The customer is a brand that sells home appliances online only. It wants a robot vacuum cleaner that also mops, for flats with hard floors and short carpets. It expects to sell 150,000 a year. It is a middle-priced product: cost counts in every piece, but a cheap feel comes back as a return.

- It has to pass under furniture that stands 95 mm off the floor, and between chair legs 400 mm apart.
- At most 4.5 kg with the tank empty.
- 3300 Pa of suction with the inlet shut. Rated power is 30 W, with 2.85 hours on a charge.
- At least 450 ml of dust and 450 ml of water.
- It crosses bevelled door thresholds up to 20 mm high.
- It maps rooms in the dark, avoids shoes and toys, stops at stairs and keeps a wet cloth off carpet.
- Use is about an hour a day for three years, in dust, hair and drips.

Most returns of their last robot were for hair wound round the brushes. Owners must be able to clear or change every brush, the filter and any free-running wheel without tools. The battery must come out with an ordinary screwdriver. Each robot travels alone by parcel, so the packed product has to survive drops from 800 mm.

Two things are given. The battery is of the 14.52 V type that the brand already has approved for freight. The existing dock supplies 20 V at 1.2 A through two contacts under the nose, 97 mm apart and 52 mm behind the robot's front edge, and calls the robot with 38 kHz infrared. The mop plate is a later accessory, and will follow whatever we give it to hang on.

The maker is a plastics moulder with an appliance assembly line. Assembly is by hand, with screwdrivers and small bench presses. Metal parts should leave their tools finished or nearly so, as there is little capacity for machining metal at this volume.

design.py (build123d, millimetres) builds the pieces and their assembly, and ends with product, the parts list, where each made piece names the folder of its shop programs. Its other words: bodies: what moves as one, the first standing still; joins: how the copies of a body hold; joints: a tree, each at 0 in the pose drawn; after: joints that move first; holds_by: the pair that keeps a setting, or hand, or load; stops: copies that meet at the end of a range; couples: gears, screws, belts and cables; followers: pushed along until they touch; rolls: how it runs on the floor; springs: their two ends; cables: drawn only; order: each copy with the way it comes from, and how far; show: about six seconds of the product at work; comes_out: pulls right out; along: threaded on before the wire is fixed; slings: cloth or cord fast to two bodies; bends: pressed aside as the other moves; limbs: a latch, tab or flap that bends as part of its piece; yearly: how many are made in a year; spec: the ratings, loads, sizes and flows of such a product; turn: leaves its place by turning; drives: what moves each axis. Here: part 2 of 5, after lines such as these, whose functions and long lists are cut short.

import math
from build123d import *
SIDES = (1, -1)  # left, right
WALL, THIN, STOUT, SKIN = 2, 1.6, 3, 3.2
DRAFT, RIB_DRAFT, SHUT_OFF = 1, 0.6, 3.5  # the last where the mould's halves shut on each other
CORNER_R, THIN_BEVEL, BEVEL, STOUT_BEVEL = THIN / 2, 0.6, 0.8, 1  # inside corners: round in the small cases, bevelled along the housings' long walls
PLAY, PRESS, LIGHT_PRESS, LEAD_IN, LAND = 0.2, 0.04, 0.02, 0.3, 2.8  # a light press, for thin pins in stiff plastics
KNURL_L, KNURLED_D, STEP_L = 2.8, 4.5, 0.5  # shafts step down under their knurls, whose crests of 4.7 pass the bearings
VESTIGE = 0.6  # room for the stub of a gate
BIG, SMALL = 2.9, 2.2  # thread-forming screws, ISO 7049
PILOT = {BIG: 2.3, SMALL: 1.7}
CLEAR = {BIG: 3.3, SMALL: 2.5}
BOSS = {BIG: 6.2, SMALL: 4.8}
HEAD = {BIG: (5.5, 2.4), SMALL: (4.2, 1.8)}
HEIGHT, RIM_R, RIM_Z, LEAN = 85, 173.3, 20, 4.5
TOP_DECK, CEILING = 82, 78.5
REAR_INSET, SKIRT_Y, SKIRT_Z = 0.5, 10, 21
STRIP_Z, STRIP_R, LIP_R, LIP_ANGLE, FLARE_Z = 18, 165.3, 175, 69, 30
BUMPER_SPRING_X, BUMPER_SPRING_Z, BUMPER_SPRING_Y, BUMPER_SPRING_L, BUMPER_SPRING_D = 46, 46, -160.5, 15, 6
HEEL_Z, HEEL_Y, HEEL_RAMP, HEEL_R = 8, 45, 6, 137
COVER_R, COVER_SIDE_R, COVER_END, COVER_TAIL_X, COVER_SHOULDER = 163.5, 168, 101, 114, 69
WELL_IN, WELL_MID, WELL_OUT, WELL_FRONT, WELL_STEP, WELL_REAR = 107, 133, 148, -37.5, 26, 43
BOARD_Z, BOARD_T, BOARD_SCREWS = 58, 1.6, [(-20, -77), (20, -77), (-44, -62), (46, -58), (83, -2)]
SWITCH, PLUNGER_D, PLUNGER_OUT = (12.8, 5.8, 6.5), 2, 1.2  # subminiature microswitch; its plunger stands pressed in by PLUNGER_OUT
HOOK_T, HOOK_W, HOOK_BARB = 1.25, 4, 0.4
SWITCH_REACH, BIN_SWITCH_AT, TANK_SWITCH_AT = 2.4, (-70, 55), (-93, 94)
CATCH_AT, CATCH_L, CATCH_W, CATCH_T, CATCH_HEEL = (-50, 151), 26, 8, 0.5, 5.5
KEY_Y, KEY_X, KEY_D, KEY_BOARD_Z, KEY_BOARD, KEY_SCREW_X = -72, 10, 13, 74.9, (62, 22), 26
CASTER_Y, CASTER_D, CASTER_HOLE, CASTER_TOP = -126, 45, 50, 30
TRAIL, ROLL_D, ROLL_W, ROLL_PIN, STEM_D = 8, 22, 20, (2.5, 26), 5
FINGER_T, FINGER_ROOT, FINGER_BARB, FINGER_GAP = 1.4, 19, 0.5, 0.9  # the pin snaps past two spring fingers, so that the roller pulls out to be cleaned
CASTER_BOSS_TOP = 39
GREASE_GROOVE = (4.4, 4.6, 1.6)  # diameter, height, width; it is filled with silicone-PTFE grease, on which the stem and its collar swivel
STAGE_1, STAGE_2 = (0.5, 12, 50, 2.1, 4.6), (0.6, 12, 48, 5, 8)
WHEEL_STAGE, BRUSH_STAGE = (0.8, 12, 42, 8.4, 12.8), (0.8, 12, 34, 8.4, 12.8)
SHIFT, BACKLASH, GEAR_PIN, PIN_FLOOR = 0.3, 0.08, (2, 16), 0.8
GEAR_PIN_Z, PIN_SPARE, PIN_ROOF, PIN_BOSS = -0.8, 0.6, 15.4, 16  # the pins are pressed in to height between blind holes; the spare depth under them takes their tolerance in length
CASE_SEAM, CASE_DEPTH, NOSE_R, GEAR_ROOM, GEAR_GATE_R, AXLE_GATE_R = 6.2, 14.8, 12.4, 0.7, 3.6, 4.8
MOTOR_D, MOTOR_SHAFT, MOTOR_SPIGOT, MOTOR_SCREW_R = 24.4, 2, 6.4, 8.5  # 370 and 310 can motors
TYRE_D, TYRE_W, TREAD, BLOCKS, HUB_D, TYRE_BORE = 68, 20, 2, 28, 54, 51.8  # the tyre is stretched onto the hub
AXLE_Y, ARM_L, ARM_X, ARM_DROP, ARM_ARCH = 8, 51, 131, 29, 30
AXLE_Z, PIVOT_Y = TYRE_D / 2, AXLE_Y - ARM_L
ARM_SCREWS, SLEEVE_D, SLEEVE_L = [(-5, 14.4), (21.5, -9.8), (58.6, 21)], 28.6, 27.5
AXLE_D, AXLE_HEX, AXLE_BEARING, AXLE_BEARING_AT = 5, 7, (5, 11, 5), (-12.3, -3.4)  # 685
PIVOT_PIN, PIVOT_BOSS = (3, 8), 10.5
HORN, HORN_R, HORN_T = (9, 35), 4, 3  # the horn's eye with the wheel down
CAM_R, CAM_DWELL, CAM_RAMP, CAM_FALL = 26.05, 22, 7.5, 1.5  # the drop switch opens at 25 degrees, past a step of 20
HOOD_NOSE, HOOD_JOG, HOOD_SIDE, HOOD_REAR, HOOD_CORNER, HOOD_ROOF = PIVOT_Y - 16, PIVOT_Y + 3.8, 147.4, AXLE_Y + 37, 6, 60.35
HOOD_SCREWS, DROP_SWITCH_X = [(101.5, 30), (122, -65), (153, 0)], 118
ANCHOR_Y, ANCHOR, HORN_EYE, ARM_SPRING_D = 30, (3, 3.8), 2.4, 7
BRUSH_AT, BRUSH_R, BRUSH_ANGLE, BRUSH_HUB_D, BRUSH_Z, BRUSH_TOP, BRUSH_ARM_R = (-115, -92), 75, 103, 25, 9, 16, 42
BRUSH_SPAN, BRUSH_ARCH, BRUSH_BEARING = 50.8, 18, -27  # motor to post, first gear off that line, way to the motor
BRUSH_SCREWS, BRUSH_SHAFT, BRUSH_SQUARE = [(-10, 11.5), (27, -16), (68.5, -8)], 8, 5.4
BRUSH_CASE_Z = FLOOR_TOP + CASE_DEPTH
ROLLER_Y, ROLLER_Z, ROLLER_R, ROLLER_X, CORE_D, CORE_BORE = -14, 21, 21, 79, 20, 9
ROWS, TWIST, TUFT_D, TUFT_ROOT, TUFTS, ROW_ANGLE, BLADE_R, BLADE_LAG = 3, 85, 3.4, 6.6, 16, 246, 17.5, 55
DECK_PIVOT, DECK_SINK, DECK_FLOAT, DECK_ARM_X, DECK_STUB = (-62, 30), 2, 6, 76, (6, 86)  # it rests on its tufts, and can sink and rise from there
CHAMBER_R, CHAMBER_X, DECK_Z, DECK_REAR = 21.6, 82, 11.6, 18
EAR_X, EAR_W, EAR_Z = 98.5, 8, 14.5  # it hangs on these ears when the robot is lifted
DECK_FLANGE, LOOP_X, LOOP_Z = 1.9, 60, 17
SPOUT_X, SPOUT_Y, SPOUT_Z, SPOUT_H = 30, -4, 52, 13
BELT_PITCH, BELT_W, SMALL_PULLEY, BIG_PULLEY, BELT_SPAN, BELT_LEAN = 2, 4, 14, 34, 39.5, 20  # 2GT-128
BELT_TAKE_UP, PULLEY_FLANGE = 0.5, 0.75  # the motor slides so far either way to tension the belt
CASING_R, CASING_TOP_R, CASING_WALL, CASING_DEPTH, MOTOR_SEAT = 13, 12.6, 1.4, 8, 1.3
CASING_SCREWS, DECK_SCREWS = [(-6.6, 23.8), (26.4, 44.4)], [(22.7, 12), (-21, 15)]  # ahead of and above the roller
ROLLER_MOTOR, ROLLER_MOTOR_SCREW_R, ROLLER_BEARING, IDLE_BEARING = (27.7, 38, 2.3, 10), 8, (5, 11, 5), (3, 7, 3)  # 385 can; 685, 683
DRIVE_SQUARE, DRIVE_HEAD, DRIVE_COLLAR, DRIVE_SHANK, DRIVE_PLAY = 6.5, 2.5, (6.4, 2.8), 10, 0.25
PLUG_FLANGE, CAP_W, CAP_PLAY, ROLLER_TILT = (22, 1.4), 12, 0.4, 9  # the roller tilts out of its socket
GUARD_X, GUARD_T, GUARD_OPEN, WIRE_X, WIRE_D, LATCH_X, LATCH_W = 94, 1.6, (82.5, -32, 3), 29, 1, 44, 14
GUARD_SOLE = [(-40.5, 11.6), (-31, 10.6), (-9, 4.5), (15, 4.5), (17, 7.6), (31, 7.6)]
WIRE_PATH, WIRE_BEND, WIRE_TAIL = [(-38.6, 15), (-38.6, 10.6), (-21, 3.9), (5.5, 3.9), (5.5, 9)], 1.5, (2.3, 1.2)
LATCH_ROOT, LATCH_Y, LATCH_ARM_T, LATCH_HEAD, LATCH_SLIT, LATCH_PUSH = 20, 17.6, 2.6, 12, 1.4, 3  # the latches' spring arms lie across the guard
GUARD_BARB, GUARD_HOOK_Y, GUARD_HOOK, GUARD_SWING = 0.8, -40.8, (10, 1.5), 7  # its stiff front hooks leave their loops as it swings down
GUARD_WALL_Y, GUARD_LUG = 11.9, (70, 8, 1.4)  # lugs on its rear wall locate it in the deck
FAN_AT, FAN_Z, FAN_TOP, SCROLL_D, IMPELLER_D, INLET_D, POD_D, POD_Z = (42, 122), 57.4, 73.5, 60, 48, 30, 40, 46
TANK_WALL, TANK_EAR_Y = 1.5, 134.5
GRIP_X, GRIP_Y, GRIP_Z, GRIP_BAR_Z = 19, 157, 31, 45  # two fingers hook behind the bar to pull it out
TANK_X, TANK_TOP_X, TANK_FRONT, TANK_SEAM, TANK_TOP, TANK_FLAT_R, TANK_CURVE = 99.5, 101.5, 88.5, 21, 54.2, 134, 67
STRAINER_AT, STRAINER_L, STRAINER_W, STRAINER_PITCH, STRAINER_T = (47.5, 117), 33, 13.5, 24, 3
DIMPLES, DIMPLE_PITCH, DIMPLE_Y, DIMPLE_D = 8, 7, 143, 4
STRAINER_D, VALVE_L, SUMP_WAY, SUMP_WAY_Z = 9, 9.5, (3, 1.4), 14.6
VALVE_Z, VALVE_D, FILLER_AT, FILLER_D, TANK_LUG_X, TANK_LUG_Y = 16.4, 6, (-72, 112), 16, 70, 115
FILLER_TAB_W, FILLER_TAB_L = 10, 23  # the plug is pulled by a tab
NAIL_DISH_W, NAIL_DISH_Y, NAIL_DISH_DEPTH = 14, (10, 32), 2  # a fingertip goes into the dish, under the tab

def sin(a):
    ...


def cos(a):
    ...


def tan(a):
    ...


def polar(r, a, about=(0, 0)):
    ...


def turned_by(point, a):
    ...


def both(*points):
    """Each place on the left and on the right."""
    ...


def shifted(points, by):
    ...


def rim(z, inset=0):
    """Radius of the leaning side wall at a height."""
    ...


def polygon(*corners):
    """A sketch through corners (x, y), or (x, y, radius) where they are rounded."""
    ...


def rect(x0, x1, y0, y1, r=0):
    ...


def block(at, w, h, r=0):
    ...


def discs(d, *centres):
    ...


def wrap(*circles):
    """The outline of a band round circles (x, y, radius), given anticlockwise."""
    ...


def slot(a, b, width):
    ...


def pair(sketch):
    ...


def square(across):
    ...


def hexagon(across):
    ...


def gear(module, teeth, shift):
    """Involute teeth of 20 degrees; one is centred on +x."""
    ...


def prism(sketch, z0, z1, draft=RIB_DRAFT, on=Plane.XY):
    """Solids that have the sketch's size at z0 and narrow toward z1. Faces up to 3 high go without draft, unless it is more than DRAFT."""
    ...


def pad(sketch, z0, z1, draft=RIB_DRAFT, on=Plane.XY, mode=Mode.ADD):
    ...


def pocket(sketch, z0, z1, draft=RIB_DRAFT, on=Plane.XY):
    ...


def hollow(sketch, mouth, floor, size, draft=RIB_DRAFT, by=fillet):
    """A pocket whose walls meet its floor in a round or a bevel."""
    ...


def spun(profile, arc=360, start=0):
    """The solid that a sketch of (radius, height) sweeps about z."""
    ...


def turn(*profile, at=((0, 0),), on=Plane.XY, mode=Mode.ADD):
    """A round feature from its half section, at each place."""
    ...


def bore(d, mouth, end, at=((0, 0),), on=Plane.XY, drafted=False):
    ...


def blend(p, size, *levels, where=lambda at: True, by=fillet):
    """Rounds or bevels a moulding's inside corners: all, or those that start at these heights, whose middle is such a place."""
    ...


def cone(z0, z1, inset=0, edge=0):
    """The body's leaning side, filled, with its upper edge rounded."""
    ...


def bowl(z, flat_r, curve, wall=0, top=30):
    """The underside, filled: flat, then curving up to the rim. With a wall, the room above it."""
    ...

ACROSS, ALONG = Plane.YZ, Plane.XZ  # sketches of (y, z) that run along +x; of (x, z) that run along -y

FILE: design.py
def make_keypad():
    z, r = KEY_BOARD_Z + BOARD_T, KEY_D / 2
    with BuildPart() as p:
        pad(block((0, 0), 4 * KEY_X + 2, KEY_D + 8, 5), z, CEILING)
        turn((0, z), (r + 2.5, z), (r + 2.4, TOP_DECK), (r, TOP_DECK), (r - 0.1, HEIGHT + 0.2, 0.8), (0, HEIGHT + 0.4), at=both((KEY_X, 0)))
        turn((0, z), (r + 1, z), (r + 0.9, TOP_DECK - 1), (2, TOP_DECK - 0.6), (1.6, z + 2.6), (0, z + 2.6), at=both((KEY_X, 0)), mode=Mode.SUBTRACT)
    return p.part


def make_key_board():
    with BuildPart() as p:
        pad(block((0, 0), *KEY_BOARD, 3), 0, BOARD_T)
        pocket(discs(2.7, *both((KEY_SCREW_X, 0))), 0, BOARD_T)
    return p.part


# ---------------------------------------------------------------- Tank

STRAINER_SCREWS = shifted(both((STRAINER_PITCH / 2, 0)), STRAINER_AT)
DIMPLE_PLACES = [((k - (DIMPLES - 1) / 2) * DIMPLE_PITCH, DIMPLE_Y) for k in range(DIMPLES)]
TANK_STEP = HEEL_Z + WALL + 0.2
GASKET_T = 0.8


def tank_outline(x, inset=0):
    return rect(-x + inset, x - inset, TANK_FRONT + inset, 200, 3)


def strainer_outline(grow=0, at=STRAINER_AT):
    return slot(*shifted(both(((STRAINER_L - STRAINER_W) / 2, 0)), at), STRAINER_W + 2 * grow)


def sump_way():
    return prism(block((STRAINER_AT[0], SUMP_WAY_Z), *SUMP_WAY, 0.5), 1 - TANK_FRONT - VALVE_L, -STRAINER_AT[1] - STRAINER_D / 2 - TANK_WALL - 0.5, 0, ALONG)


def make_tank_base():
    seat = HEEL_Z + STRAINER_T + GASKET_T
    with BuildPart() as p:
        add(bowl(HEEL_Z, TANK_FLAT_R, TANK_CURVE, top=TANK_SEAM + 5))
        pad(tank_outline(TANK_X) & discs(2 * rim(TANK_SEAM, REAR_INSET)), TANK_SEAM, 0, DRAFT, mode=Mode.INTERSECT)
        pocket(rect(-200, 200, 0, COVER_END + 0.6), HEEL_Z, TANK_STEP)
        room = bowl(HEEL_Z, TANK_FLAT_R, TANK_CURVE, TANK_WALL) & prism(tank_outline(TANK_X, TANK_WALL), TANK_SEAM, 0, DRAFT)[0]
        add(room - prism(rect(-200, 200, 0, COVER_END + 0.6 + TANK_WALL), HEEL_Z, TANK_STEP + TANK_WALL, 0)[0], mode=Mode.SUBTRACT)
        pad(strainer_outline(WALL), HEEL_Z + 1, seat + WALL, DRAFT)
        pad(discs(BOSS[SMALL], *STRAINER_SCREWS), seat + WALL, seat + 6.5)
        # The sump: all water passes the strainer in its tower, and a tunnel leads from there to the valve
        x, y = STRAINER_AT
        pad(discs(STRAINER_D + 2 * TANK_WALL, STRAINER_AT), seat + WALL, TANK_SEAM)
        pad(rect(x - VALVE_D / 2 - TANK_WALL, x + VALVE_D / 2 + TANK_WALL, TANK_FRONT + 1, TANK_FRONT + VALVE_L + TANK_WALL), TANK_STEP + 1, TANK_SEAM)
        pad(rect(x - SUMP_WAY[0] / 2 - TANK_WALL, x + SUMP_WAY[0] / 2 + TANK_WALL, TANK_FRONT + VALVE_L, y), TANK_STEP + 1, SUMP_WAY_Z + SUMP_WAY[1] / 2 + TANK_WALL)
        pad(rect(x - SUMP_WAY[0] / 2 - TANK_WALL, x + SUMP_WAY[0] / 2 + TANK_WALL, COVER_END + 1.5, y), HEEL_Z + 1, TANK_STEP + 1)
        add(sump_way(), mode=Mode.SUBTRACT)
        pocket(strainer_outline(0.25), HEEL_Z, seat, DRAFT)
        bore(PILOT[SMALL], seat, seat + 5.3, STRAINER_SCREWS)
        pocket(discs(STRAINER_D, STRAINER_AT), seat, TANK_SEAM - TANK_WALL)
        pad(discs(DIMPLE_D + 2.6, *DIMPLE_PLACES), HEEL_Z + 1, HEEL_Z + 6.5, DRAFT)
        pocket(discs(DIMPLE_D, *DIMPLE_PLACES), HEEL_Z, HEEL_Z + 5, DRAFT)
        for side in SIDES:  # lugs that locate the top for hot-plate welding
            inner = TANK_FRONT + TANK_WALL
            pad(rect(side * TANK_LUG_X - 0.7, side * TANK_LUG_X + 0.7, inner - 1, inner + 3), TANK_SEAM, TANK_STEP + 1, -RIB_DRAFT)
            pad(rect(side * TANK_LUG_X - 0.7, side * TANK_LUG_X + 0.7, inner + 0.1, inner + 3), TANK_SEAM, TANK_SEAM + 2.5)
            pad(block((side * (TANK_X - TANK_WALL - 0.3), TANK_LUG_Y), 2.8, 1.4), TANK_SEAM, HEEL_Z + 3.4, -RIB_DRAFT)
            pad(block((side * (TANK_X - TANK_WALL - 0.95), TANK_LUG_Y), 1.5, 1.4), TANK_SEAM, TANK_SEAM + 2.5)
        bore(VALVE_D, -TANK_FRONT, -TANK_FRONT - VALVE_L, [(STRAINER_AT[0], VALVE_Z)], ALONG)
    return p.part


def fan_notch(grow=0):
    return slot(FAN_AT, (FAN_AT[0], 0), POD_D + 2 + 2 * grow)


def grip_outline(grow=0):
    return rect(-GRIP_X - grow, GRIP_X + grow, GRIP_Y - grow, 200, 3 + grow)


def grip_room():
    """The room behind the bar, and the mouth under it."""
    behind = prism(grip_outline() & discs(2 * rim(GRIP_BAR_Z, REAR_INSET + STOUT)), TANK_TOP, GRIP_Z, DRAFT)[0]
    return behind, prism(rect(0.8 - GRIP_X, GRIP_X - 0.8, GRIP_Z, GRIP_BAR_Z, 1), -GRIP_Y - 5, -LIP_R - 1, -DRAFT, ALONG)[0]


def nail_dish(grow=0):
    (x, y), w = FILLER_AT, NAIL_DISH_W / 2 + grow
    return rect(x - w, x + w, y + NAIL_DISH_Y[0] - grow, y + NAIL_DISH_Y[1] + grow, 3 + grow)


def make_tank_top():
    seat = TANK_TOP - TANK_WALL
    groove = (CATCH_AT[0], CATCH_AT[1] - CATCH_L)
    with BuildPart() as p:
        add(cone(TANK_SEAM, TANK_TOP, REAR_INSET, 0.8))
        walls = prism(tank_outline(TANK_X) + rect(-TANK_TOP_X, TANK_TOP_X, TANK_EAR_Y, 199), TANK_SEAM, TANK_TOP)[0]
        add(walls.fuse(*prism(rect(-TANK_TOP_X, TANK_TOP_X, TANK_FRONT + 4, TANK_EAR_Y + 1), TANK_SEAM, TANK_SEAM + 3)), mode=Mode.INTERSECT)  # its flanges ride on the cheeks
        pocket(polygon((TANK_FRONT, TANK_TOP), (TANK_FRONT, TANK_TOP - 1.7), (TANK_FRONT + 2.8, TANK_TOP)), TANK_SWITCH_AT[0] - 3, TANK_SWITCH_AT[0] + 3, 0, ACROSS)  # lifts the switch's plunger
        pocket(fan_notch(), POD_Z - 0.4, TANK_TOP, -DRAFT)
        room = cone(TANK_SEAM, seat, REAR_INSET + TANK_WALL) & prism(tank_outline(TANK_X, TANK_WALL), TANK_SEAM, seat)[0]
        add(room.cut(*prism(fan_notch(TANK_WALL), POD_Z - 0.4 - TANK_WALL, TANK_TOP, -DRAFT), *prism(grip_outline(TANK_WALL), TANK_TOP, GRIP_Z - TANK_WALL, DRAFT)), mode=Mode.SUBTRACT)
        pad(Sketch([f for x in (-36, 0, 80) for f in block((x, 118), 1.4, 36).faces()]), seat, seat - 12)  # baffles
        blend(p, THIN_BEVEL, where=lambda at: abs(at.X) < TANK_X - TANK_WALL, by=chamfer)
        add(grip_room(), mode=Mode.SUBTRACT)
        pad(discs(FILLER_D + 12, FILLER_AT) + nail_dish(TANK_WALL), seat, seat - WALL)
        pocket(discs(FILLER_D + 8.4, FILLER_AT), TANK_TOP, seat)
        pocket(nail_dish(), TANK_TOP, TANK_TOP - NAIL_DISH_DEPTH)
        bore(FILLER_D, seat, seat - WALL, [FILLER_AT])
        pad(block(groove, CATCH_W + 6, 9), seat, seat - 1.4, 30)
        pocket(polygon((groove[1] - 1.6, TANK_TOP), (groove[1], TANK_TOP - 1.6), (groove[1] + 1.6, TANK_TOP)), groove[0] - CATCH_W / 2 - 1, groove[0] + CATCH_W / 2 + 1, 0, ACROSS)
    return p.part


def make_strainer_cap():
    with BuildPart() as p:
        pad(strainer_outline(at=(0, 0)), STRAINER_T, 0)
        pad(discs(4.4, *both((STRAINER_PITCH / 2, 0))), STRAINER_T, STRAINER_T + GASKET_T)  # these collars set the gasket's squeeze
        pad(discs(3), STRAINER_T, STRAINER_T + GASKET_T)  # takes the gate
        pocket(discs(HEAD[SMALL][0] + 0.4, *both((STRAINER_PITCH / 2, 0))), 0, HEAD[SMALL][1])
        pocket(discs(CLEAR[SMALL], *both((STRAINER_PITCH / 2, 0))), 0, STRAINER_T + GASKET_T, 0)
    return p.part


def make_strainer_gasket():
    with BuildPart() as p:
        pad(strainer_outline(at=(0, 0)) - discs(4.6, *both((STRAINER_PITCH / 2, 0))) - discs(7), 0, 1)
    return p.part


def make_filler_plug():
    r = FILLER_D / 2
    with BuildPart() as p:
        turn((0.65, TANK_WALL - PLAY), (r + 4, TANK_WALL - PLAY), (r + 4, 0), (r + 0.3, 0), (r + 0.3, -3.5), (r - 0.8, -4.5), (r - 2, -4.5), (r - 2.1, 0), (0.65, 0))  # vented
        pad(rect(-FILLER_TAB_W / 2, FILLER_TAB_W / 2, r, FILLER_TAB_L, 2.5), 0, TANK_WALL - PLAY)
    return p.part


# ---------------------------------------------------------------- Caster

ROLL_Z = ROLL_D / 2


def caster_dome(wall=0, top=CASTER_TOP - 3):
    r, low, waist = CASTER_D / 2 - wall, 4.6 + wall, 20
    side = Edge.make_ellipse(r, waist - low, Plane((0, waist, 0)), 270, 360)
    return spun(Sketch([Face(Wire([side, *Wire.make_polygon([(r, waist), (r + (top - waist) * tan(DRAFT), top), (0, top), (0, low)], close=False).edges()]))]))


SEAT_X, SEAT_FRONT = ROLL_PIN[1] / 2 + PLAY, TRAIL - ROLL_PIN[0] / 2
BARB_Z = ROLL_Z - math.sqrt(FINGER_BARB * (ROLL_PIN[0] - FINGER_BARB))


def finger_windows():
    """The slits that part the fingers from the pin's seats, and through which their barbs are moulded."""
    return pair(rect(ROLL_W / 2 + PLAY, SEAT_X + 0.3, SEAT_FRONT, SEAT_FRONT + FINGER_GAP - 0.1))


def make_caster_fork():
    w, roof, back = ROLL_W / 2 + 0.5, ROLL_D + 1, SEAT_FRONT - FINGER_T
    seat_rear = SEAT_FRONT + ROLL_PIN[0]
    with BuildPart() as p:
        add(caster_dome())
        add(caster_dome(-0.5) & prism(rect(-5, 5, -CASTER_D, 0), CASTER_TOP - 3, 0, DRAFT)[0])
        housing = prism(rect(-w - WALL - 0.3, w + WALL + 0.3, TRAIL - ROLL_Z - 3.3, CASTER_D), 0, roof + WALL, DRAFT)
        seats = prism(rect(-SEAT_X - 2.6, SEAT_X + 2.6, back - 2.6, seat_rear + 1.8), 0, FINGER_ROOT + THIN, DRAFT)
        add(caster_dome(WALL, CASTER_TOP).cut(*housing, *seats), mode=Mode.SUBTRACT)
        pocket(rect(-w - 0.2, w + 0.2, TRAIL - ROLL_Z - 1.3, CASTER_D), 0, roof, RIB_DRAFT)
        pad(discs(STEM_D + 4), roof + WALL, CASTER_TOP)
        bore(STEM_D - PRESS, CASTER_TOP, roof)
        way_in = polygon((SEAT_FRONT + FINGER_BARB, BARB_Z), (SEAT_FRONT - 2, 0), (seat_rear + 0.9, 0), (seat_rear, ROLL_Z))
        pocket(discs(ROLL_PIN[0], (TRAIL, ROLL_Z)) + way_in, -SEAT_X, SEAT_X, 0, ACROSS)
        pocket(pair(rect(w - 1, SEAT_X + FINGER_GAP, back - FINGER_GAP, SEAT_FRONT + FINGER_GAP) - rect(0, SEAT_X, back, CASTER_D)), ROLL_Z - 5, FINGER_ROOT)
        pocket(finger_windows(), ROLL_Z, CASTER_TOP, -RIB_DRAFT)
    return p.part


def make_caster_pin():
    return pin(*ROLL_PIN)


def make_caster_roller():
    r, w, hub = ROLL_D / 2, ROLL_W / 2, ROLL_PIN[0] / 2 + 0.05
    mouth = hub + w * tan(RIB_DRAFT)
    with BuildPart() as p:
        with BuildSketch(Plane.XZ):
            with BuildLine():
                ThreePointArc((r - 3, -w), (r, 0), (r - 3, w))
                Polyline((r - 3, w), (r - 4.4, w), (r - 4.6, 1.2), (hub + 1.9, 1.2), (hub + 1.7, w + 0.2), (mouth, w + 0.2), (hub, 0), (mouth, -w - 0.2),
                         (hub + 1.7, -w - 0.2), (hub + 1.9, -1.2), (r - 4.6, -1.2), (r - 4.4, -w), (r - 3, -w))
            make_face()
        revolve(axis=Axis.Z)
    return p.part


STEM_PROFILE = [(0, -6), (STEM_D / 2 - 0.4, -6), (STEM_D / 2, -5.4), (STEM_D / 2, 0), (4, 0), (4, 1.5), (STEM_D / 2, 1.5), (STEM_D / 2, 10.8), (STEM_D / 2 - 0.4, 11.2), (0, 11.2)]
STEM_GROOVE = (4, CASTER_BOSS_TOP - CASTER_TOP + 0.1, 0.75)  # DIN 6799: diameter, height, width


def make_caster_stem():
    with BuildPart() as p:
        turn(*STEM_PROFILE)
        for d, z, width in (GREASE_GROOVE, STEM_GROOVE):
            pocket(discs(2 * STEM_D) - discs(d), z, z + width)
    return p.part


# ---------------------------------------------------------------- Gear trains of the wheels and the side brush
# Their origin is the middle of the motor's face; x runs to the output, z away from the motor.

def centre_distance(stage):
    return stage[0] * (stage[1] + stage[2]) / 2


def case_radius(stage):
    return stage[0] * (stage[2] / 2 + 1 - SHIFT) + GEAR_ROOM + THIN


def train(span, arch, last):
    """Centres of motor, first gear, second gear and output."""
    first, b, c = polar(centre_distance(STAGE_1), arch), centre_distance(STAGE_2), centre_distance(last)
    d, way = math.dist(first, (span, 0)), math.degrees(math.atan2(-first[1], span - first[0]))
    return [(0, 0), first, polar(b, way + math.degrees(math.acos((b * b + d * d - c * c) / (2 * b * d))), first), (span, 0)]


def meshing(centres, last):
    """The angle at which each shaft's teeth fall into those of the next."""
    angles = [0]
    for (_, pinion, wheel, *_), a, b in zip((last, STAGE_2, STAGE_1), centres[::-1], centres[-2::-1]):
        way = math.degrees(math.atan2(b[1] - a[1], b[0] - a[0]))
        angles.append((way + 180 + 180 / pinion - (angles[-1] - way) * wheel / pinion) % (360 / pinion))
    return angles[::-1]


WHEEL_TRAIN, BRUSH_TRAIN = train(ARM_L, ARM_ARCH, WHEEL_STAGE), train(BRUSH_SPAN, BRUSH_ARCH, BRUSH_STAGE)
FLANGE_Z, GEAR_FLOOR, CASE_ROOF = CASE_SEAM + THIN, STAGE_1[3] - PLAY, CASE_DEPTH - THIN


def motor_screws(arch):
    return [polar(MOTOR_SCREW_R, arch + a) for a in (90, 270)]


def output_outline(centres, last, inset=0):
    return wrap((*centres[2], case_radius(STAGE_2) - inset), (*centres[3], case_radius(last) - inset))


def case_outline(centres, last, inset=0):
    motor, first, second, out = centres
    nose = wrap((*motor, NOSE_R - inset), (*out, NOSE_R - inset), (*second, case_radius(STAGE_2) - inset - 0.1), (*first, case_radius(STAGE_1) - inset))
    return nose + output_outline(centres, last, inset)


def case_plate(centres, last, screws):
    """The outline of a gear case with an ear for each screw."""
    return case_outline(centres, last) + [slot(s, min(centres, key=lambda c: math.dist(c, s)), BOSS[SMALL] + 0.8) for s in screws]


def gear_room(centres, last, arch):
    """Hollows a gear case, and gives it its thrust bosses, pin seats and motor holes."""
    hollow(case_outline(centres, last, THIN), CASE_SEAM, THIN, CORNER_R)
    pocket(discs(4.2, *motor_screws(arch)), THIN, CASE_SEAM, 0)  # seats of the screws' heads
    pocket(discs(2 * GEAR_GATE_R + WALL, centres[1]) - discs(4.4, centres[1]), THIN, GEAR_FLOOR - VESTIGE)  # the first gear's gate runs in this groove
    end = GEAR_PIN_Z - PIN_SPARE
    for centre, mouth in zip(centres[1:3], (GEAR_FLOOR, STAGE_2[3] - PLAY)):
        pad(discs(4.4, centre), THIN, mouth)
        pad(discs(4.4, centre), 0, end - PIN_FLOOR)
        bore(GEAR_PIN[0] - LIGHT_PRESS, mouth, end, [centre], drafted=True)
    pocket(discs(MOTOR_SPIGOT + 0.05) + discs(2.3, *motor_screws(arch)), 0, THIN)


def raised_outline(centres, last, inset):
    return output_outline(centres, last, inset) + slot(centres[1], centres[2], 13.4 - 2 * inset)


def gear_hood(centres, last):
    """The raised part of a gear cover, with the seats of the pins' far ends."""
    pad(raised_outline(centres, last, 0.1), FLANGE_Z, CASE_DEPTH, DRAFT)
    hollow(raised_outline(centres, last, THIN), CASE_SEAM, CASE_ROOF, CORNER_R, DRAFT)
    pad(discs(4.4, centres[1]), STAGE_2[4] + 2 * PLAY, CASE_ROOF, -RIB_DRAFT)
    pad(discs(5, *centres[1:3]), CASE_DEPTH, PIN_BOSS)
    bore(GEAR_PIN[0] + 0.05, STAGE_2[4] + 2 * PLAY, PIN_ROOF, centres[1:2], drafted=True)
    bore(GEAR_PIN[0] + 0.05, CASE_ROOF, PIN_ROOF, centres[2:3])


def make_motor_pinion():
    module, teeth, _, z0, z1 = STAGE_1
    with BuildPart() as p:
        pad(gear(module, teeth, SHIFT), z0 - 0.2, z1 + 0.2, 0)
        bore(MOTOR_SHAFT - PRESS, z0 - 0.2, z1 + 0.2)
    return p.part


def compound_gear(stage, following, top):
    module, _, teeth, z0, z1 = stage
    with BuildPart() as p:
        pad(gear(module, teeth, -SHIFT), z0, z1, 0)
        pocket(discs(module * (teeth - 9)) - discs(following[0] * (following[1] + 4)), z1, z1 - 0.9)
        pad(gear(following[0], following[1], SHIFT), z1, top, 0)
        bore(GEAR_PIN[0] + 0.1, z0, top)
    return p.part


def make_first_gear():
    return compound_gear(STAGE_1, STAGE_2, STAGE_2[4] + PLAY)


def make_second_gear():
    return compound_gear(STAGE_2, WHEEL_STAGE, CASE_ROOF - PLAY)


def output_wheel(stage):
    module, _, teeth, z0, z1 = stage
    pad(gear(module, teeth, -SHIFT), z0, z1, 0)
    pocket(discs(module * (teeth - 8)) - discs(12), z1, z1 - 2.2)


HEX_Z = WHEEL_STAGE[4] - 2.6


def make_axle_gear():
    with BuildPart() as p:
        output_wheel(WHEEL_STAGE)
        turn((0, THIN), (3.4, THIN), (3.4, THIN + 0.6), (4.2, THIN + 1.4), (4.3, WHEEL_STAGE[3]), (0, WHEEL_STAGE[3]))
        pocket(hexagon(AXLE_HEX + 0.02), WHEEL_STAGE[4], HEX_Z)
        bore(AXLE_D - PRESS, HEX_Z, THIN)
    return p.part


# ---------------------------------------------------------------- Wheel modules

SADDLE_D = SLEEVE_D - 0.2
CAM_L = ARM_X - WELL_IN - 0.4


def cam_outline():
    """Holds the drop switch in until the wheel hangs free."""
    end = 90 + CAM_DWELL
    return discs(2 * CAM_R) & polygon((0, 0), polar(2 * CAM_R, 85), polar(2 * CAM_R, end - 1), polar(CAM_R + 0.1, end - 0.5), polar(CAM_R - CAM_FALL, end + CAM_RAMP))


def horn_outline():
    """Its rear edge stands upright when the wheel is down."""
    edge = HORN[0] + HORN_R
    return Rot(0, 0, ARM_DROP) * (wrap((*HORN, HORN_R), (edge - 6.5, 8, 6.5)) - discs(HORN_EYE, HORN))


def wheel_case(side):
    axle, (_, seat, width), (inner, outer) = WHEEL_TRAIN[3], AXLE_BEARING, AXLE_BEARING_AT
    with BuildPart() as p:
        pad(case_plate(WHEEL_TRAIN, WHEEL_STAGE, ARM_SCREWS), 0, CASE_SEAM)
        pad(discs(SLEEVE_D), 0, THIN)
        pad(discs(SLEEVE_D) - discs(MOTOR_D + PLAY), 0, -SLEEVE_L)
        pad(cam_outline() - discs(2 * CAM_R - 5.2) + rect(-1, 1, SLEEVE_D / 2 - 1, CAM_R - 1), 0, -CAM_L)
        pad(cam_outline(), 0, THIN)
        turn((CAM_R - STOUT_BEVEL, -CAM_L), (CAM_R + STOUT_BEVEL, -CAM_L), (CAM_R + STOUT_BEVEL, 2 * STOUT_BEVEL - CAM_L), mode=Mode.SUBTRACT)  # it clears the hood's bevelled corner
        gear_room(WHEEL_TRAIN, WHEEL_STAGE, ARM_ARCH)
        pad(discs(BOSS[SMALL], ARM_SCREWS[1]), THIN, CASE_SEAM)
        bore(PILOT[SMALL], CASE_SEAM, 0, ARM_SCREWS, drafted=True)
        pad(discs(seat + 4.6, axle), 0, inner, DRAFT)
        blend(p, CORNER_R, 0, where=lambda at: at.length < MOTOR_D / 2 + PLAY or math.dist(tuple(at)[:2], axle) < seat)  # the motor's seat, and the root of the bearings' boss
        bore(seat - PRESS, inner, inner + width, [axle], drafted=True)
        bore(seat - PRESS, THIN, outer, [axle], drafted=True)
        pocket(discs(seat - 1.6, axle), outer, inner + width, DRAFT)
        if side < 0:
            mirror(about=Plane.XZ, mode=Mode.REPLACE)
    return p.part


def make_left_arm():
    return wheel_case(1)


def make_right_arm():
    return wheel_case(-1)


def wheel_case_cover(side):
    with BuildPart() as p:
        pad(case_plate(WHEEL_TRAIN, WHEEL_STAGE, ARM_SCREWS), CASE_SEAM, FLANGE_Z, 2)
        pad(horn_outline() - discs(HEAD[SMALL][0] + 0.6, ARM_SCREWS[0]), CASE_SEAM, CASE_SEAM + HORN_T)
        gear_hood(WHEEL_TRAIN, WHEEL_STAGE)
        pocket(discs(2 * AXLE_GATE_R + WALL, WHEEL_TRAIN[3]), CASE_ROOF, WHEEL_STAGE[4] + VESTIGE)  # the axle gear's gate runs in this recess
        pad(discs(7), FLANGE_Z, PIVOT_BOSS, 2)
        bore(PIVOT_PIN[0] - LIGHT_PRESS, PIVOT_BOSS, CASE_SEAM)
        pocket(discs(CLEAR[SMALL], *ARM_SCREWS), CASE_SEAM, FLANGE_Z)
        if side < 0:
            mirror(about=Plane.XZ, mode=Mode.REPLACE)
    return p.part


def make_left_arm_cover():
    return wheel_case_cover(1)


def make_right_arm_cover():
    return wheel_case_cover(-1)


WHEEL_Z = -1 - TYRE_W  # the wheel's inner face
AXLE_TIP, HUB_SEAT = WHEEL_Z + 0.5, AXLE_BEARING_AT[0] - 7.5


def stepped_end(tip, step, journal):
    """The half section of a shaft's knurled end, up to its journal."""
    r = KNURLED_D / 2
    return [(0, tip), (r - 0.4, tip), (r, tip + 0.6), (r, step), (journal / 2, step + STEP_L)]


def make_axle():
    with BuildPart() as p:
        turn(*stepped_end(AXLE_TIP, AXLE_BEARING_AT[0], AXLE_D), (AXLE_D / 2, HEX_Z), (0, HEX_Z))
        pad(hexagon(AXLE_HEX), HEX_Z, WHEEL_STAGE[4] - 0.1, 0)
    return p.part


def make_pivot_pin():
    return pin(*PIVOT_PIN)


def make_wheel_hub():
    rim_bore, nose = HUB_D - 3.4, AXLE_BEARING_AT[0]
    with BuildPart() as p:
        pad(discs(HUB_D), WHEEL_Z, WHEEL_Z + TYRE_W)
        pocket(discs(rim_bore - 0.4), WHEEL_Z + TYRE_W, WHEEL_Z + WALL)
        turn((0, WHEEL_Z + 1), (5, WHEEL_Z + 1), (4.9, nose - 1.5), (3.4, nose - 0.6), (3.4, nose), (0, nose))
        pad(Sketch([(Rot(0, 0, 45 * k) * rect(4, rim_bore / 2 + 0.5, -0.65, 0.65)).faces()[0] for k in range(8)]), WHEEL_Z + WALL, nose - 2)
        blend(p, CORNER_R, where=lambda at: at.Z < nose - 2.5)
        bore(KNURLED_D - PRESS, nose, HUB_SEAT, drafted=True)
        pocket(discs(KNURLED_D + 0.4), WHEEL_Z, HUB_SEAT)
    return p.part

def make_tyre():
    r, w, half = TYRE_D / 2, TYRE_W / 2, 0.6
    wave = [(2, -w - 1), (2, -7), (-2, -3.8), (-2, 1.8), (2, 5), (2, w + 1)]
    groove = prism(polygon(*((s - half, z) for s, z in wave), *((s + half, z) for s, z in wave[::-1])), r - TREAD, r + 0.2, -28, ACROSS)[0]
    with BuildPart() as p:
        turn((TYRE_BORE / 2, -w), (r - 0.8, -w), (r, -w + 1.5), (r, w - 4), (r - 0.8, w - 2.5), (r - 4, w), (TYRE_BORE / 2 - TYRE_W * tan(RIB_DRAFT), w))
        with PolarLocations(0, BLOCKS):
            add(groove, mode=Mode.SUBTRACT)
    return p.part


def well_outline(grow=0):
    """The room of the left wheel module, as seen from above."""
    nose = ARM_X + PIVOT_BOSS + 0.3
    return polygon((WELL_IN - grow, HOOD_NOSE - grow, 2 + grow), (nose + grow, HOOD_NOSE - grow, 2 + grow), (nose + grow, HOOD_JOG + WALL - grow), (HOOD_SIDE + grow, HOOD_JOG + WALL - grow),
                   (HOOD_SIDE + grow, HOOD_REAR - HOOD_CORNER + grow / 2), (HOOD_SIDE - HOOD_CORNER + grow / 2, HOOD_REAR + grow), (WELL_IN - grow, HOOD_REAR + grow, 2 + grow))


def pivot_seats(side):
    """Half of each lies in the chassis, half in the hood."""
    pocket(discs(SADDLE_D, (PIVOT_Y, AXLE_Z)), side * (WELL_IN - 4), side * (WELL_IN + 1), 0, ACROSS)
    pocket(discs(PIVOT_PIN[0] + PLAY, (PIVOT_Y, AXLE_Z)), side * (ARM_X + PIVOT_BOSS - 1), side * HOOD_SIDE, 0, ACROSS)


def hook_windows(at, face, way, wall=WALL):
    """The mould reaches through these to the barbs of a switch's hooks."""
    x, tip, root = SWITCH[0] / 2 + 0.1, face + way * (SWITCH[2] + PLAY), face - way * wall
    between = prism(block(at, 2 * x, 20), root, tip, 0)[0]
    return [s & between for s in prism(Pos(*at) * pair(rect(x - 1, x, -HOOK_W / 2, HOOK_W / 2)), tip, root, -SHUT_OFF)]


def switch_seat(at, face, way, wall=WALL):
    """Two walls and two hooks for a microswitch whose plunger reaches through the wall under it."""
    x, w, h = SWITCH[0] / 2 + 0.1, SWITCH[1] + PLAY, SWITCH[2] + 0.05
    hook = [(x, -0.5), (x + HOOK_T + 0.1, -0.5), (x + HOOK_T, h + 1.2), (x + 0.3, h + 1.2), (x - 0.1 - HOOK_BARB, h + 0.3), (x - 0.1 - HOOK_BARB, h), (x, h)]
    pad(block(at, 8, w + 2.8) - block(at, 9, w), face, face + way * 3)
    tip = face + way * (h + 1.2)
    flanks = prism(block(at, 20, HOOK_W - 2 * (h + 1.2 - SWITCH[2] - PLAY) * tan(SHUT_OFF)), tip, face - way, -SHUT_OFF)[0]
    add([s & flanks for s in prism(Pos(at[0], face) * pair(polygon(*((u, way * v) for u, v in hook))), -at[1] - HOOK_W, -at[1] + HOOK_W, 0, ALONG)])
    under = prism(block(at, 20, 20), face, face - way * wall, 0)[0]
    add([window & under for window in hook_windows(at, face, way, wall)], mode=Mode.SUBTRACT)
    pocket(discs(PLUNGER_D + 1, at), face, face - way * wall)


HORN_X, ANCHOR_REAR = ARM_X + CASE_SEAM + HORN_T / 2, ANCHOR_Y + ANCHOR[1]
SPRING_Z = AXLE_Z + turned_by(HORN, ARM_DROP)[1]


def anchor_part(front, rear, z0, z1, draft=RIB_DRAFT):
    """What lies between the leaning flanks of the spring's post."""
    flanks = prism(block((HORN_X, ANCHOR_Y), ANCHOR[0] - 2 * PLAY, 20), SPRING_Z + 4, HOOD_ROOF - 1, -SHUT_OFF)[0]
    return flanks & prism(rect(0, 200, front, rear), z0, z1, draft)[0]


def anchor_window(front=ANCHOR_REAR):
    """The mould reaches through it to the nose that keeps the spring's hook on its post."""
    return anchor_part(ANCHOR_Y, ANCHOR_REAR + 2, SPRING_Z + 1.5, HOOD_ROOF - 1, -SHUT_OFF) & prism(rect(0, 200, front, 100), 0, HEIGHT, 0)[0]


def wheel_hood(side):
    top, arch = HOOD_ROOF + WALL, TYRE_D / 2 + 2.5
    over_tyre = lambda grow: prism(discs(2 * (arch + grow), (AXLE_Y, AXLE_Z)), 100, 140, 0, ACROSS)[0] & prism(rect(WELL_IN + 1.4 - grow, ARM_X + 0.8 + grow, -40, 50), HOOD_ROOF - 3 + 1.5 * grow, 80, DRAFT)[0]
    with BuildPart() as p:
        pad(well_outline(WALL), AXLE_Z, top)
        pad(discs(BOSS[BIG] + 1.2, *HOOD_SCREWS) + Sketch([f for x, y in HOOD_SCREWS for f in slot((x, y), (x + 0.15 * (127 - x), y * 0.93), BOSS[BIG] + 0.6).faces()]), AXLE_Z, AXLE_Z + WALL)
        add(over_tyre(WALL))
        hollow(well_outline(), AXLE_Z, HOOD_ROOF, BEVEL, by=chamfer)
        blend(p, BEVEL, top, where=lambda at: abs(at.Y - AXLE_Y) < 1, by=chamfer)
        room = over_tyre(0).solid()
        add(room.chamfer(BEVEL, None, [e for e in room.edges() if e.bounding_box().size.Z > 1]), mode=Mode.SUBTRACT)
        pivot_seats(1)
        pocket(discs(CLEAR[BIG], *HOOD_SCREWS), AXLE_Z, AXLE_Z + WALL)
        pocket(rect(HORN_X - HORN_T / 2 - 0.4, HORN_X + HORN_T / 2 + 0.4, HOOD_NOSE + 1.5, PIVOT_Y + HORN[0] + HORN_R + 0.03), HOOD_ROOF - 0.5, top, 0)
        switch_seat((DROP_SWITCH_X, PIVOT_Y), top, 1)
        add([anchor_part(ANCHOR_Y, ANCHOR_REAR, top, SPRING_Z + 4), anchor_part(ANCHOR_REAR - 1, ANCHOR_REAR + 2, SPRING_Z + 1.5, SPRING_Z + 4)])
        add(anchor_window(), mode=Mode.SUBTRACT)
        if side < 0:
            mirror(about=Plane.YZ, mode=Mode.REPLACE)
    return p.part


def make_left_hood():
    return wheel_hood(1)


def make_right_hood():
    return wheel_hood(-1)


ARM_SPRING_Y = PIVOT_Y + turned_by(HORN, ARM_DROP)[0] + (HORN_R + ARM_SPRING_D / 2 * sin(ARM_DROP)) / cos(ARM_DROP) + 0.05
ARM_SPRING_L, ARM_SPRING_WIRE, BUMPER_SPRING_WIRE = round(ANCHOR_Y - ARM_SPRING_Y, 1), 0.7, 0.45
# The hooks bear in the horn's eye and behind the post, 84.7 apart. Over that span the spring pulls 11 N, which is 7.5 N at the tyre and 5 N with the wheel down;
# with the 3.5 N that the rated torque adds, that stays under the 12 N of body on each wheel, so the arms keep to their stops.


def make_arm_spring():  # its coils, without the hooks
    with BuildPart() as p:
        pad(discs(ARM_SPRING_D) - discs(ARM_SPRING_D - 2 * ARM_SPRING_WIRE), 0, ARM_SPRING_L, 0)
    return p.part


def make_bumper_spring():
    with BuildPart() as p:
        pad(discs(BUMPER_SPRING_D) - discs(BUMPER_SPRING_D - 2 * BUMPER_SPRING_WIRE), 0, BUMPER_SPRING_L, 0)
    return p.part


# ---------------------------------------------------------------- Side brush

BRUSH_PLANE = Plane((*polar(BRUSH_SPAN, BRUSH_BEARING, BRUSH_AT), BRUSH_CASE_Z), x_dir=(*polar(-1, BRUSH_BEARING), 0), z_dir=(0, 0, -1))
BRUSH_MOUNTS, BRUSH_PINS = ([tuple(BRUSH_PLANE.from_local_coords((u, -v, 0)))[:2] for u, v in places] for places in (BRUSH_SCREWS, BRUSH_TRAIN[1:3]))
BRUSH_SLEEVE, BRUSH_SHOULDER = BRUSH_CASE_Z - BRUSH_TOP - 1, BRUSH_CASE_Z - BRUSH_TOP
BRUSH_SOCKET, BRUSH_CATCH, BRUSH_PIN, BRUSH_BARB, BRUSH_SPIGOT = 3, 4.6, 3, 0.35, 3.8


def make_brush_case():
    out = BRUSH_TRAIN[3]
    with BuildPart() as p:
        pad(case_outline(BRUSH_TRAIN, BRUSH_STAGE), CASE_SEAM - THIN, 0)
        pad(case_plate(BRUSH_TRAIN, BRUSH_STAGE, BRUSH_SCREWS), CASE_SEAM - THIN, CASE_SEAM)
        gear_room(BRUSH_TRAIN, BRUSH_STAGE, BRUSH_ARCH)
        pad(discs(BRUSH_SPIGOT - 0.1, out), THIN, CASE_SEAM)
        pocket(discs(CLEAR[SMALL], *BRUSH_SCREWS), CASE_SEAM, CASE_SEAM - THIN)
        mirror(about=Plane.XZ, mode=Mode.REPLACE)
    return p.part


def make_brush_case_cover():
    out = BRUSH_TRAIN[3]
    with BuildPart() as p:
        pad(case_plate(BRUSH_TRAIN, BRUSH_STAGE, BRUSH_SCREWS), CASE_SEAM, FLANGE_Z, 2)
        gear_hood(BRUSH_TRAIN, BRUSH_STAGE)
        pad(discs(BRUSH_SHAFT + 4, out), CASE_DEPTH, BRUSH_SLEEVE)
        bore(BRUSH_SHAFT + 0.05, CASE_ROOF, BRUSH_SLEEVE, [out], drafted=True)
        pocket(discs(CLEAR[SMALL], *BRUSH_SCREWS), CASE_SEAM, FLANGE_Z)
        mirror(about=Plane.XZ, mode=Mode.REPLACE)
    return p.part


def make_brush_gear():
    z, r = BRUSH_SHOULDER + BRUSH_CATCH, BRUSH_PIN / 2
    with BuildPart() as p:
        output_wheel(BRUSH_STAGE)
        pad(discs(BRUSH_SPIGOT + 2.8), BRUSH_STAGE[3], THIN + PLAY + VESTIGE)
        turn((0, BRUSH_STAGE[4]), (5.5, BRUSH_STAGE[4]), (5.5, CASE_ROOF - 0.1), (BRUSH_SHAFT / 2, CASE_ROOF - 0.1), (BRUSH_SHAFT / 2 - 0.1, BRUSH_SHOULDER), (0, BRUSH_SHOULDER))
        pad(Rot(0, 0, 180 + BRUSH_BEARING - BRUSH_ANGLE) * square(BRUSH_SQUARE), BRUSH_SHOULDER, BRUSH_SHOULDER + BRUSH_SOCKET - PLAY)
        turn((0, BRUSH_SHOULDER), (r, BRUSH_SHOULDER), (r, z + 0.05), (r + BRUSH_BARB, z + 0.05), (r + BRUSH_BARB, z + 0.5), (r - 0.3, z + 2), (0, z + 2))
        pocket(discs(BRUSH_SPIGOT), THIN, CASE_SEAM + PLAY)
        pocket(discs(BRUSH_SPIGOT - 1), CASE_SEAM + PLAY, BRUSH_SHOULDER + 1)  # the step bears on the spigot's tip, so the gated end of the hub runs free
    return p.part


BRISTLE_ROOT, BRISTLE_W, BRISTLE_H = BRUSH_ARM_R - 6, 4, 1.5
BRISTLE_Z, ARM_H = 7, 3.5
BRISTLE_STATIONS = [(BRUSH_ARM_R, BRISTLE_Z, BRISTLE_W), (50, 4.7, 4.6), (60, 2.2, 5.6), (BRUSH_R, BRISTLE_H / 2, 7)]  # radius, height, width, as the floor bends them up by 3


def make_side_brush():
    r = BRUSH_HUB_D / 2
    side = polygon((r - 4, 13.2), (22, 13, 12), (33, BRISTLE_Z + ARM_H / 2, 10), (BRUSH_ARM_R, BRISTLE_Z + ARM_H / 2), (BRUSH_ARM_R, BRISTLE_Z - ARM_H / 2),
                   (32, BRISTLE_Z - ARM_H / 2, 12), (21, 10, 10), (r - 4, 10.4))
    arm = prism(side, -5, 5, 0, ALONG)[0] & prism(polygon((r - 4, -3.2), (28, -2.4), (BRUSH_ARM_R, -3), (BRUSH_ARM_R, 3), (28, 2.4), (r - 4, 3.2)), 0, 20, 0)[0]
    with BuildPart() as p:
        turn((0, BRUSH_Z), (5, BRUSH_Z), (r, BRUSH_Z + 3.4, 2), (r - 0.1, BRUSH_TOP), (0, BRUSH_TOP))
        with PolarLocations(0, 3):
            add(arm)
            add(prism(block((0, BRISTLE_Z), BRISTLE_W, BRISTLE_H), BRISTLE_ROOT, BRUSH_ARM_R, 0, ACROSS), mode=Mode.SUBTRACT)
        pocket(discs(2 * r - 4) - discs(12), BRUSH_TOP, BRUSH_Z + 4.5)
        pocket(square(BRUSH_SQUARE + 0.05), BRUSH_TOP, BRUSH_TOP - BRUSH_SOCKET)
        bore(BRUSH_PIN + 0.05, BRUSH_TOP - BRUSH_SOCKET, BRUSH_Z)
        pocket(discs(BRUSH_PIN + 1.2), BRUSH_Z, BRUSH_TOP - BRUSH_CATCH)
    return p.part


def make_bristles():
    with BuildPart() as p:
        for r, z, w in BRISTLE_STATIONS:
            with BuildSketch(ACROSS.offset(r)), Locations((0, z)):
                Rectangle(w, BRISTLE_H)
        loft()
        pad(block((0, BRISTLE_Z), BRISTLE_W, BRISTLE_H), BRISTLE_ROOT, BRUSH_ARM_R, 0, ACROSS)
    return p.part


# ---------------------------------------------------------------- Brush deck

ROLLER_AT = (ROLLER_Y, ROLLER_Z)
CASING_PLANE = Plane((-CHAMBER_X, ROLLER_Y, ROLLER_Z), x_dir=(0, -1, 0), z_dir=(-1, 0, 0))
ROLLER_MOTOR_AT = polar(BELT_SPAN, 90 - BELT_LEAN)
ROLLER_MOTOR_SCREWS = [polar(ROLLER_MOTOR_SCREW_R, a - BELT_LEAN, ROLLER_MOTOR_AT) for a in (0, 180)]
SPOUT_END, CAP_X, CAP_T = SPOUT_Y + 4, CHAMBER_X + THIN, 6
LATCH_FACE_Y, LATCH_CATCH, LOOP_REAR = LATCH_Y + LATCH_ARM_T, DECK_Z + DECK_FLANGE + 0.05, 22.6
BEAD_Y, BEAD_H = SPOUT_END - 1, 0.7  # the bead that keeps the throat on the spout


def sole(lift=0, z=-5):
    """All that lies under the guard's sole, or so far above it."""
    (y0, z0), (y1, z1) = GUARD_SOLE[0], GUARD_SOLE[-1]
    return polygon((y0 - 15, z), (y0 - 10, z0 + lift), *((y, h + lift) for y, h in GUARD_SOLE[1:-1]), (y1 + 10, z1 + lift), (y1 + 10, z))


def chamber_outline(wall=0):
    r = CHAMBER_R + wall
    lean = (ROLLER_Z - DECK_Z) * tan(DRAFT)
    edges = [Edge.make_three_point_arc(*(polar(r, a, ROLLER_AT) for a in (0, 90, 180))),
             *Wire.make_polygon([(ROLLER_Y - r, ROLLER_Z), (ROLLER_Y - r - lean, DECK_Z), (ROLLER_Y + r + lean, DECK_Z), (ROLLER_Y + r, ROLLER_Z)], close=False).edges()]
    return Sketch([Face(Wire(edges))])


def spout_outline(grow=0):
    return block((0, SPOUT_Z), 2 * (SPOUT_X - 1 + grow), SPOUT_H + 2 * grow, 3 + grow)


def spout_bead():
    z = SPOUT_Z + SPOUT_H / 2 + 1.3
    section = polygon((BEAD_Y - 0.7, z - 0.5), (BEAD_Y + 0.9, z - 0.5), (BEAD_Y + 0.9, z), (BEAD_Y, z + BEAD_H), (BEAD_Y - 0.6, z + BEAD_H))
    return prism(section, 5 - SPOUT_X, SPOUT_X - 5, 0, ACROSS)[0]


def make_brush_deck():
    top, (py, pz), r = DECK_Z + DECK_FLANGE, DECK_PIVOT, DECK_STUB[0] / 2
    front, rear, crown = ROLLER_Y - CHAMBER_R - WALL, ROLLER_Y + CHAMBER_R, SPOUT_Z + SPOUT_H / 2 + 0.5
    ends = lambda x: prism(rect(-100, x, -100, 100), DECK_Z, 70)[0]
    with BuildPart() as p:
        add(prism(chamber_outline(WALL), -CHAMBER_X, 100, 0, ACROSS)[0] & ends(CAP_X + 0.4))
        loops = pair(rect(LATCH_X - LATCH_HEAD / 2 - STOUT, LATCH_X + LATCH_HEAD / 2 + STOUT, rear + 3, LOOP_REAR))
        pad(rect(-GUARD_X, GUARD_X, rear + 3, DECK_REAR) + rect(-CHAMBER_X, CAP_X, rear, DECK_REAR) + loops, DECK_Z, top)
        pad(rect(-SPOUT_X - WALL, SPOUT_X + WALL, ROLLER_Y - 6, SPOUT_Y + 0.2, 3), ROLLER_Z + 10, crown + WALL)
        blend(p, BEVEL, where=lambda at: at.Z > ROLLER_Z and at.Y < SPOUT_Y - 1 or abs(at.Z - top) < 0.01, by=chamfer)  # roots of the air way and the flange
        pad(spout_outline(1.4), 1 - SPOUT_Y, -SPOUT_END, DRAFT, ALONG)
        add(spout_bead())
        pad(rect(CAP_X - 1, CAP_X + CAP_T + WALL, ROLLER_Y - CAP_W / 2 - WALL, ROLLER_Y + CAP_W / 2 + WALL), DECK_Z, ROLLER_Z + CAP_W / 2 + WALL)
        pad(rect(CAP_X + CAP_T + 1, EAR_X, ROLLER_Y - EAR_W / 2, ROLLER_Y + EAR_W / 2), EAR_Z, EAR_Z + DECK_FLANGE)
        for a, b in DECK_SCREWS:
            pad(block((3.5 - CHAMBER_X, ROLLER_Y - a), 7, 5), top, ROLLER_Z + b + 2.5)
        arm = prism(wrap((py, pz, r + 1.5), (front + 5, pz - 2, 9)), -100, 100, 0, ACROSS)[0]
        for side in SIDES:
            x0, x1 = sorted((side * DECK_ARM_X, side * (DECK_ARM_X + 3)))
            add(arm & prism(rect(x0, x1, -80, 0), pz - 11, pz + 8)[0])
            pad(discs(2 * r, DECK_PIVOT), side * (DECK_ARM_X + 2), side * (DECK_STUB[1] - 0.3), 0, ACROSS)
            pocket(discs(2.4, DECK_PIVOT), side * DECK_STUB[1], side * (DECK_ARM_X + 2), DRAFT, ACROSS)
        blend(p, BEVEL, where=lambda at: at.Z > ROLLER_Z and DECK_ARM_X - 1 < at.X < CHAMBER_X and at.Y > front - 1, by=chamfer)  # root of the left arm
        # Loops for the guard's hooks and latches, and windows for its lugs
        pad(pair(rect(LOOP_X - 8, LOOP_X + 8, GUARD_HOOK_Y - 2.6, front + 1)), LOOP_Z, LOOP_Z + WALL)
        pocket(pair(rect(LOOP_X - GUARD_HOOK[0] / 2 - 0.3, LOOP_X + GUARD_HOOK[0] / 2 + 0.3, GUARD_HOOK_Y - 0.05, front - 0.3)), LOOP_Z, LOOP_Z + WALL)
        pocket(pair(rect(LATCH_X - LATCH_HEAD / 2 - 0.4, LATCH_X + LATCH_HEAD / 2 + 0.4, LATCH_Y - LATCH_SLIT, LATCH_FACE_Y + 0.05)), DECK_Z, top)
        pocket(pair(block((GUARD_LUG[0], GUARD_WALL_Y), GUARD_LUG[1] + 0.6, GUARD_LUG[2] + 0.3)), DECK_Z, top)
        # Chamber, air way and the idle cap's pocket
        add(prism(chamber_outline(), -100, 100, 0, ACROSS)[0] & ends(CHAMBER_X + 0.2), mode=Mode.SUBTRACT)
        blend(p, BEVEL, where=lambda at: abs(at.X - CHAMBER_X) < 0.3, by=chamfer)  # the end wall
        hollow(rect(-SPOUT_X, SPOUT_X, ROLLER_Y - 4, SPOUT_Y - 1.8, 1.5), ROLLER_Z + 10, crown, BEVEL, by=chamfer)
        pocket(spout_outline(), -SPOUT_END, 3 - SPOUT_Y, RIB_DRAFT, ALONG)
        pocket(rect(CAP_X, CAP_X + CAP_T + 2 * CAP_PLAY, ROLLER_Y - CAP_W / 2 - 0.25, ROLLER_Y + CAP_W / 2 + 0.25), DECK_Z, ROLLER_Z + CAP_W / 2)
        pocket(block((CHAMBER_X + 1, ROLLER_Y), 4, 5), DECK_Z, ROLLER_Z + 2.5)
        pocket(sole(GUARD_T + 0.05), -100, 100, 0, ACROSS)
        pocket(pair(block((WIRE_X, front + 1), 4, 4)), DECK_Z, WIRE_PATH[0][1] + PLAY)  # room for the bosses of the guard's wires
        bore(PILOT[SMALL], 0, -7, DECK_SCREWS, CASING_PLANE)
    return p.part


def casing_outline(inset=0):
    return wrap((0, 0, CASING_R - inset), (*ROLLER_MOTOR_AT, CASING_TOP_R - inset))


def casing_plate():
    x, y = DECK_SCREWS[0]
    return casing_outline() + discs(BOSS[SMALL] + 0.6, *CASING_SCREWS) + slot((x, y), (x - 6, y + 2), BOSS[SMALL] + 0.6)


def take_up(width, *places):
    """Slots along the belt."""
    return Sketch([f for place in places for f in slot(*(polar(k * BELT_TAKE_UP, 90 - BELT_LEAN, place) for k in (-1, 1)), width).faces()])


def make_belt_casing():
    end_wall = (discs(2 * (CHAMBER_R + WALL)) & rect(-40, 40, DECK_Z - ROLLER_Z + 1, 40)) + discs(BOSS[SMALL] + 1.4, DECK_SCREWS[1])
    _, seat, width = ROLLER_BEARING
    with BuildPart() as p:
        pad(casing_plate(), 0, CASING_DEPTH, DRAFT)
        pad(end_wall, 0, THIN)
        pocket(casing_outline(CASING_WALL), CASING_DEPTH, THIN)
        pad(discs(seat + 2.9), THIN, BEARING_Z + width, DRAFT)
        bore(seat - PRESS, BEARING_Z + width, BEARING_Z, drafted=True)
        pocket(discs(seat - 2) + take_up(ROLLER_MOTOR[3] + 0.05, ROLLER_MOTOR_AT) + take_up(2.8, *ROLLER_MOTOR_SCREWS), 0, THIN)
        pocket(take_up(5.3, *ROLLER_MOTOR_SCREWS), THIN, MOTOR_SEAT)
        bore(PILOT[SMALL], CASING_DEPTH, THIN, CASING_SCREWS, drafted=True)
        pocket(discs(CLEAR[SMALL], *DECK_SCREWS), 0, CASING_DEPTH, -RIB_DRAFT)
    return p.part


def make_belt_cover():
    with BuildPart() as p:
        pad(casing_plate(), CASING_DEPTH, CASING_DEPTH + THIN)
        pocket(discs(CLEAR[SMALL], *CASING_SCREWS, DECK_SCREWS[0]), CASING_DEPTH, CASING_DEPTH + THIN)
        bore(PULLEY_HUB + PLAY, CASING_DEPTH, CASING_DEPTH + THIN)
        pad(rect(-EAR_W / 2, EAR_W / 2, EAR_Z - ROLLER_Z, EAR_Z - ROLLER_Z + DECK_FLANGE), CASING_DEPTH + THIN, EAR_X - CHAMBER_X)
    return p.part


def pulley_radius(teeth):
    return teeth * BELT_PITCH / 2 / math.pi - 0.254  # 2GT


def pulley_outline(teeth):
    r = pulley_radius(teeth)
    return discs(2 * r) - discs(1.15, *(polar(r - 0.18, 360 * k / teeth) for k in range(teeth)))


BELT_Z, PULLEY_TOP, PULLEY_HUB, BEARING_Z = 2.8, CASING_DEPTH - 0.3, 8, 0.9
FLANGE_FACES = (BELT_Z - 0.1, BELT_Z + BELT_W + 0.1)  # one flange on each pulley, on opposite sides of the belt


def make_roller_pulley():
    _, seat, width = ROLLER_BEARING
    web = width + 1.2
    with BuildPart() as p:
        pad(pulley_outline(BIG_PULLEY), BELT_Z - 0.6, PULLEY_TOP, 0)
        pad(discs(2 * (pulley_radius(BIG_PULLEY) + PULLEY_FLANGE)), FLANGE_FACES[1], PULLEY_TOP)
        pocket(discs(seat + 4.6), BELT_Z - 0.6, web)
        pad(discs(6.8), web, BEARING_Z + width)
        pad(discs(PULLEY_HUB), PULLEY_TOP, BEARING_Z + DRIVE_SHANK)
        bore(KNURLED_D - PRESS, BEARING_Z + width, BEARING_Z + DRIVE_SHANK)
    return p.part


def roller_shaft_profile(journal=ROLLER_BEARING[0]):
    collar, high = DRIVE_COLLAR
    return [*stepped_end(-DRIVE_SHANK, -ROLLER_BEARING[2], journal), (journal / 2, 0), (collar / 2, 0), (collar / 2, high)]


def make_roller_shaft():
    high = DRIVE_COLLAR[1]
    with BuildPart() as p:
        turn(*roller_shaft_profile(), (0, high))
        pad(square(DRIVE_SQUARE), high, high + DRIVE_HEAD, 0)
    return p.part


def make_motor_pulley():
    with BuildPart() as p:
        pad(pulley_outline(SMALL_PULLEY), FLANGE_FACES[0], PULLEY_TOP, 0)
        pad(discs(2 * (pulley_radius(SMALL_PULLEY) + PULLEY_FLANGE)), FLANGE_FACES[0], THIN + 0.3)
        bore(ROLLER_MOTOR[2] - PRESS, THIN + 0.3, PULLEY_TOP)
    return p.part


def make_belt():
    band = lambda t: wrap((0, 0, pulley_radius(BIG_PULLEY) + t), (*ROLLER_MOTOR_AT, pulley_radius(SMALL_PULLEY) + t))
    with BuildPart() as p:
        pad(band(0.65) - band(0), BELT_Z, BELT_Z + BELT_W, 0)
    return p.part


def row_angle(x):
    """The rows form a rounded V whose middle leads."""
    bend = lambda v: math.hypot(v, 20) - 20
    return -TWIST * bend(x) / bend(ROLLER_X)


TUFT_PITCH = WIRE_X / 6
TUFT_X = [math.copysign(min(abs(k) * TUFT_PITCH, ROLLER_X - 2.6), k) for k in range(-TUFTS, TUFTS + 1) if abs(k) != 6]  # the guard's wires run in the gaps
TUFT_PLACES = [(x, ROW_ANGLE + 360 * row / ROWS + row_angle(x)) for row in range(ROWS) for x in TUFT_X]


BLADE_TURN = 45  # a blade's own frame has its middle direction at this angle
BLADE_ANGLES = [ROW_ANGLE + BLADE_LAG - TWIST / 2 - BLADE_TURN + 360 * row / ROWS for row in range(ROWS)]
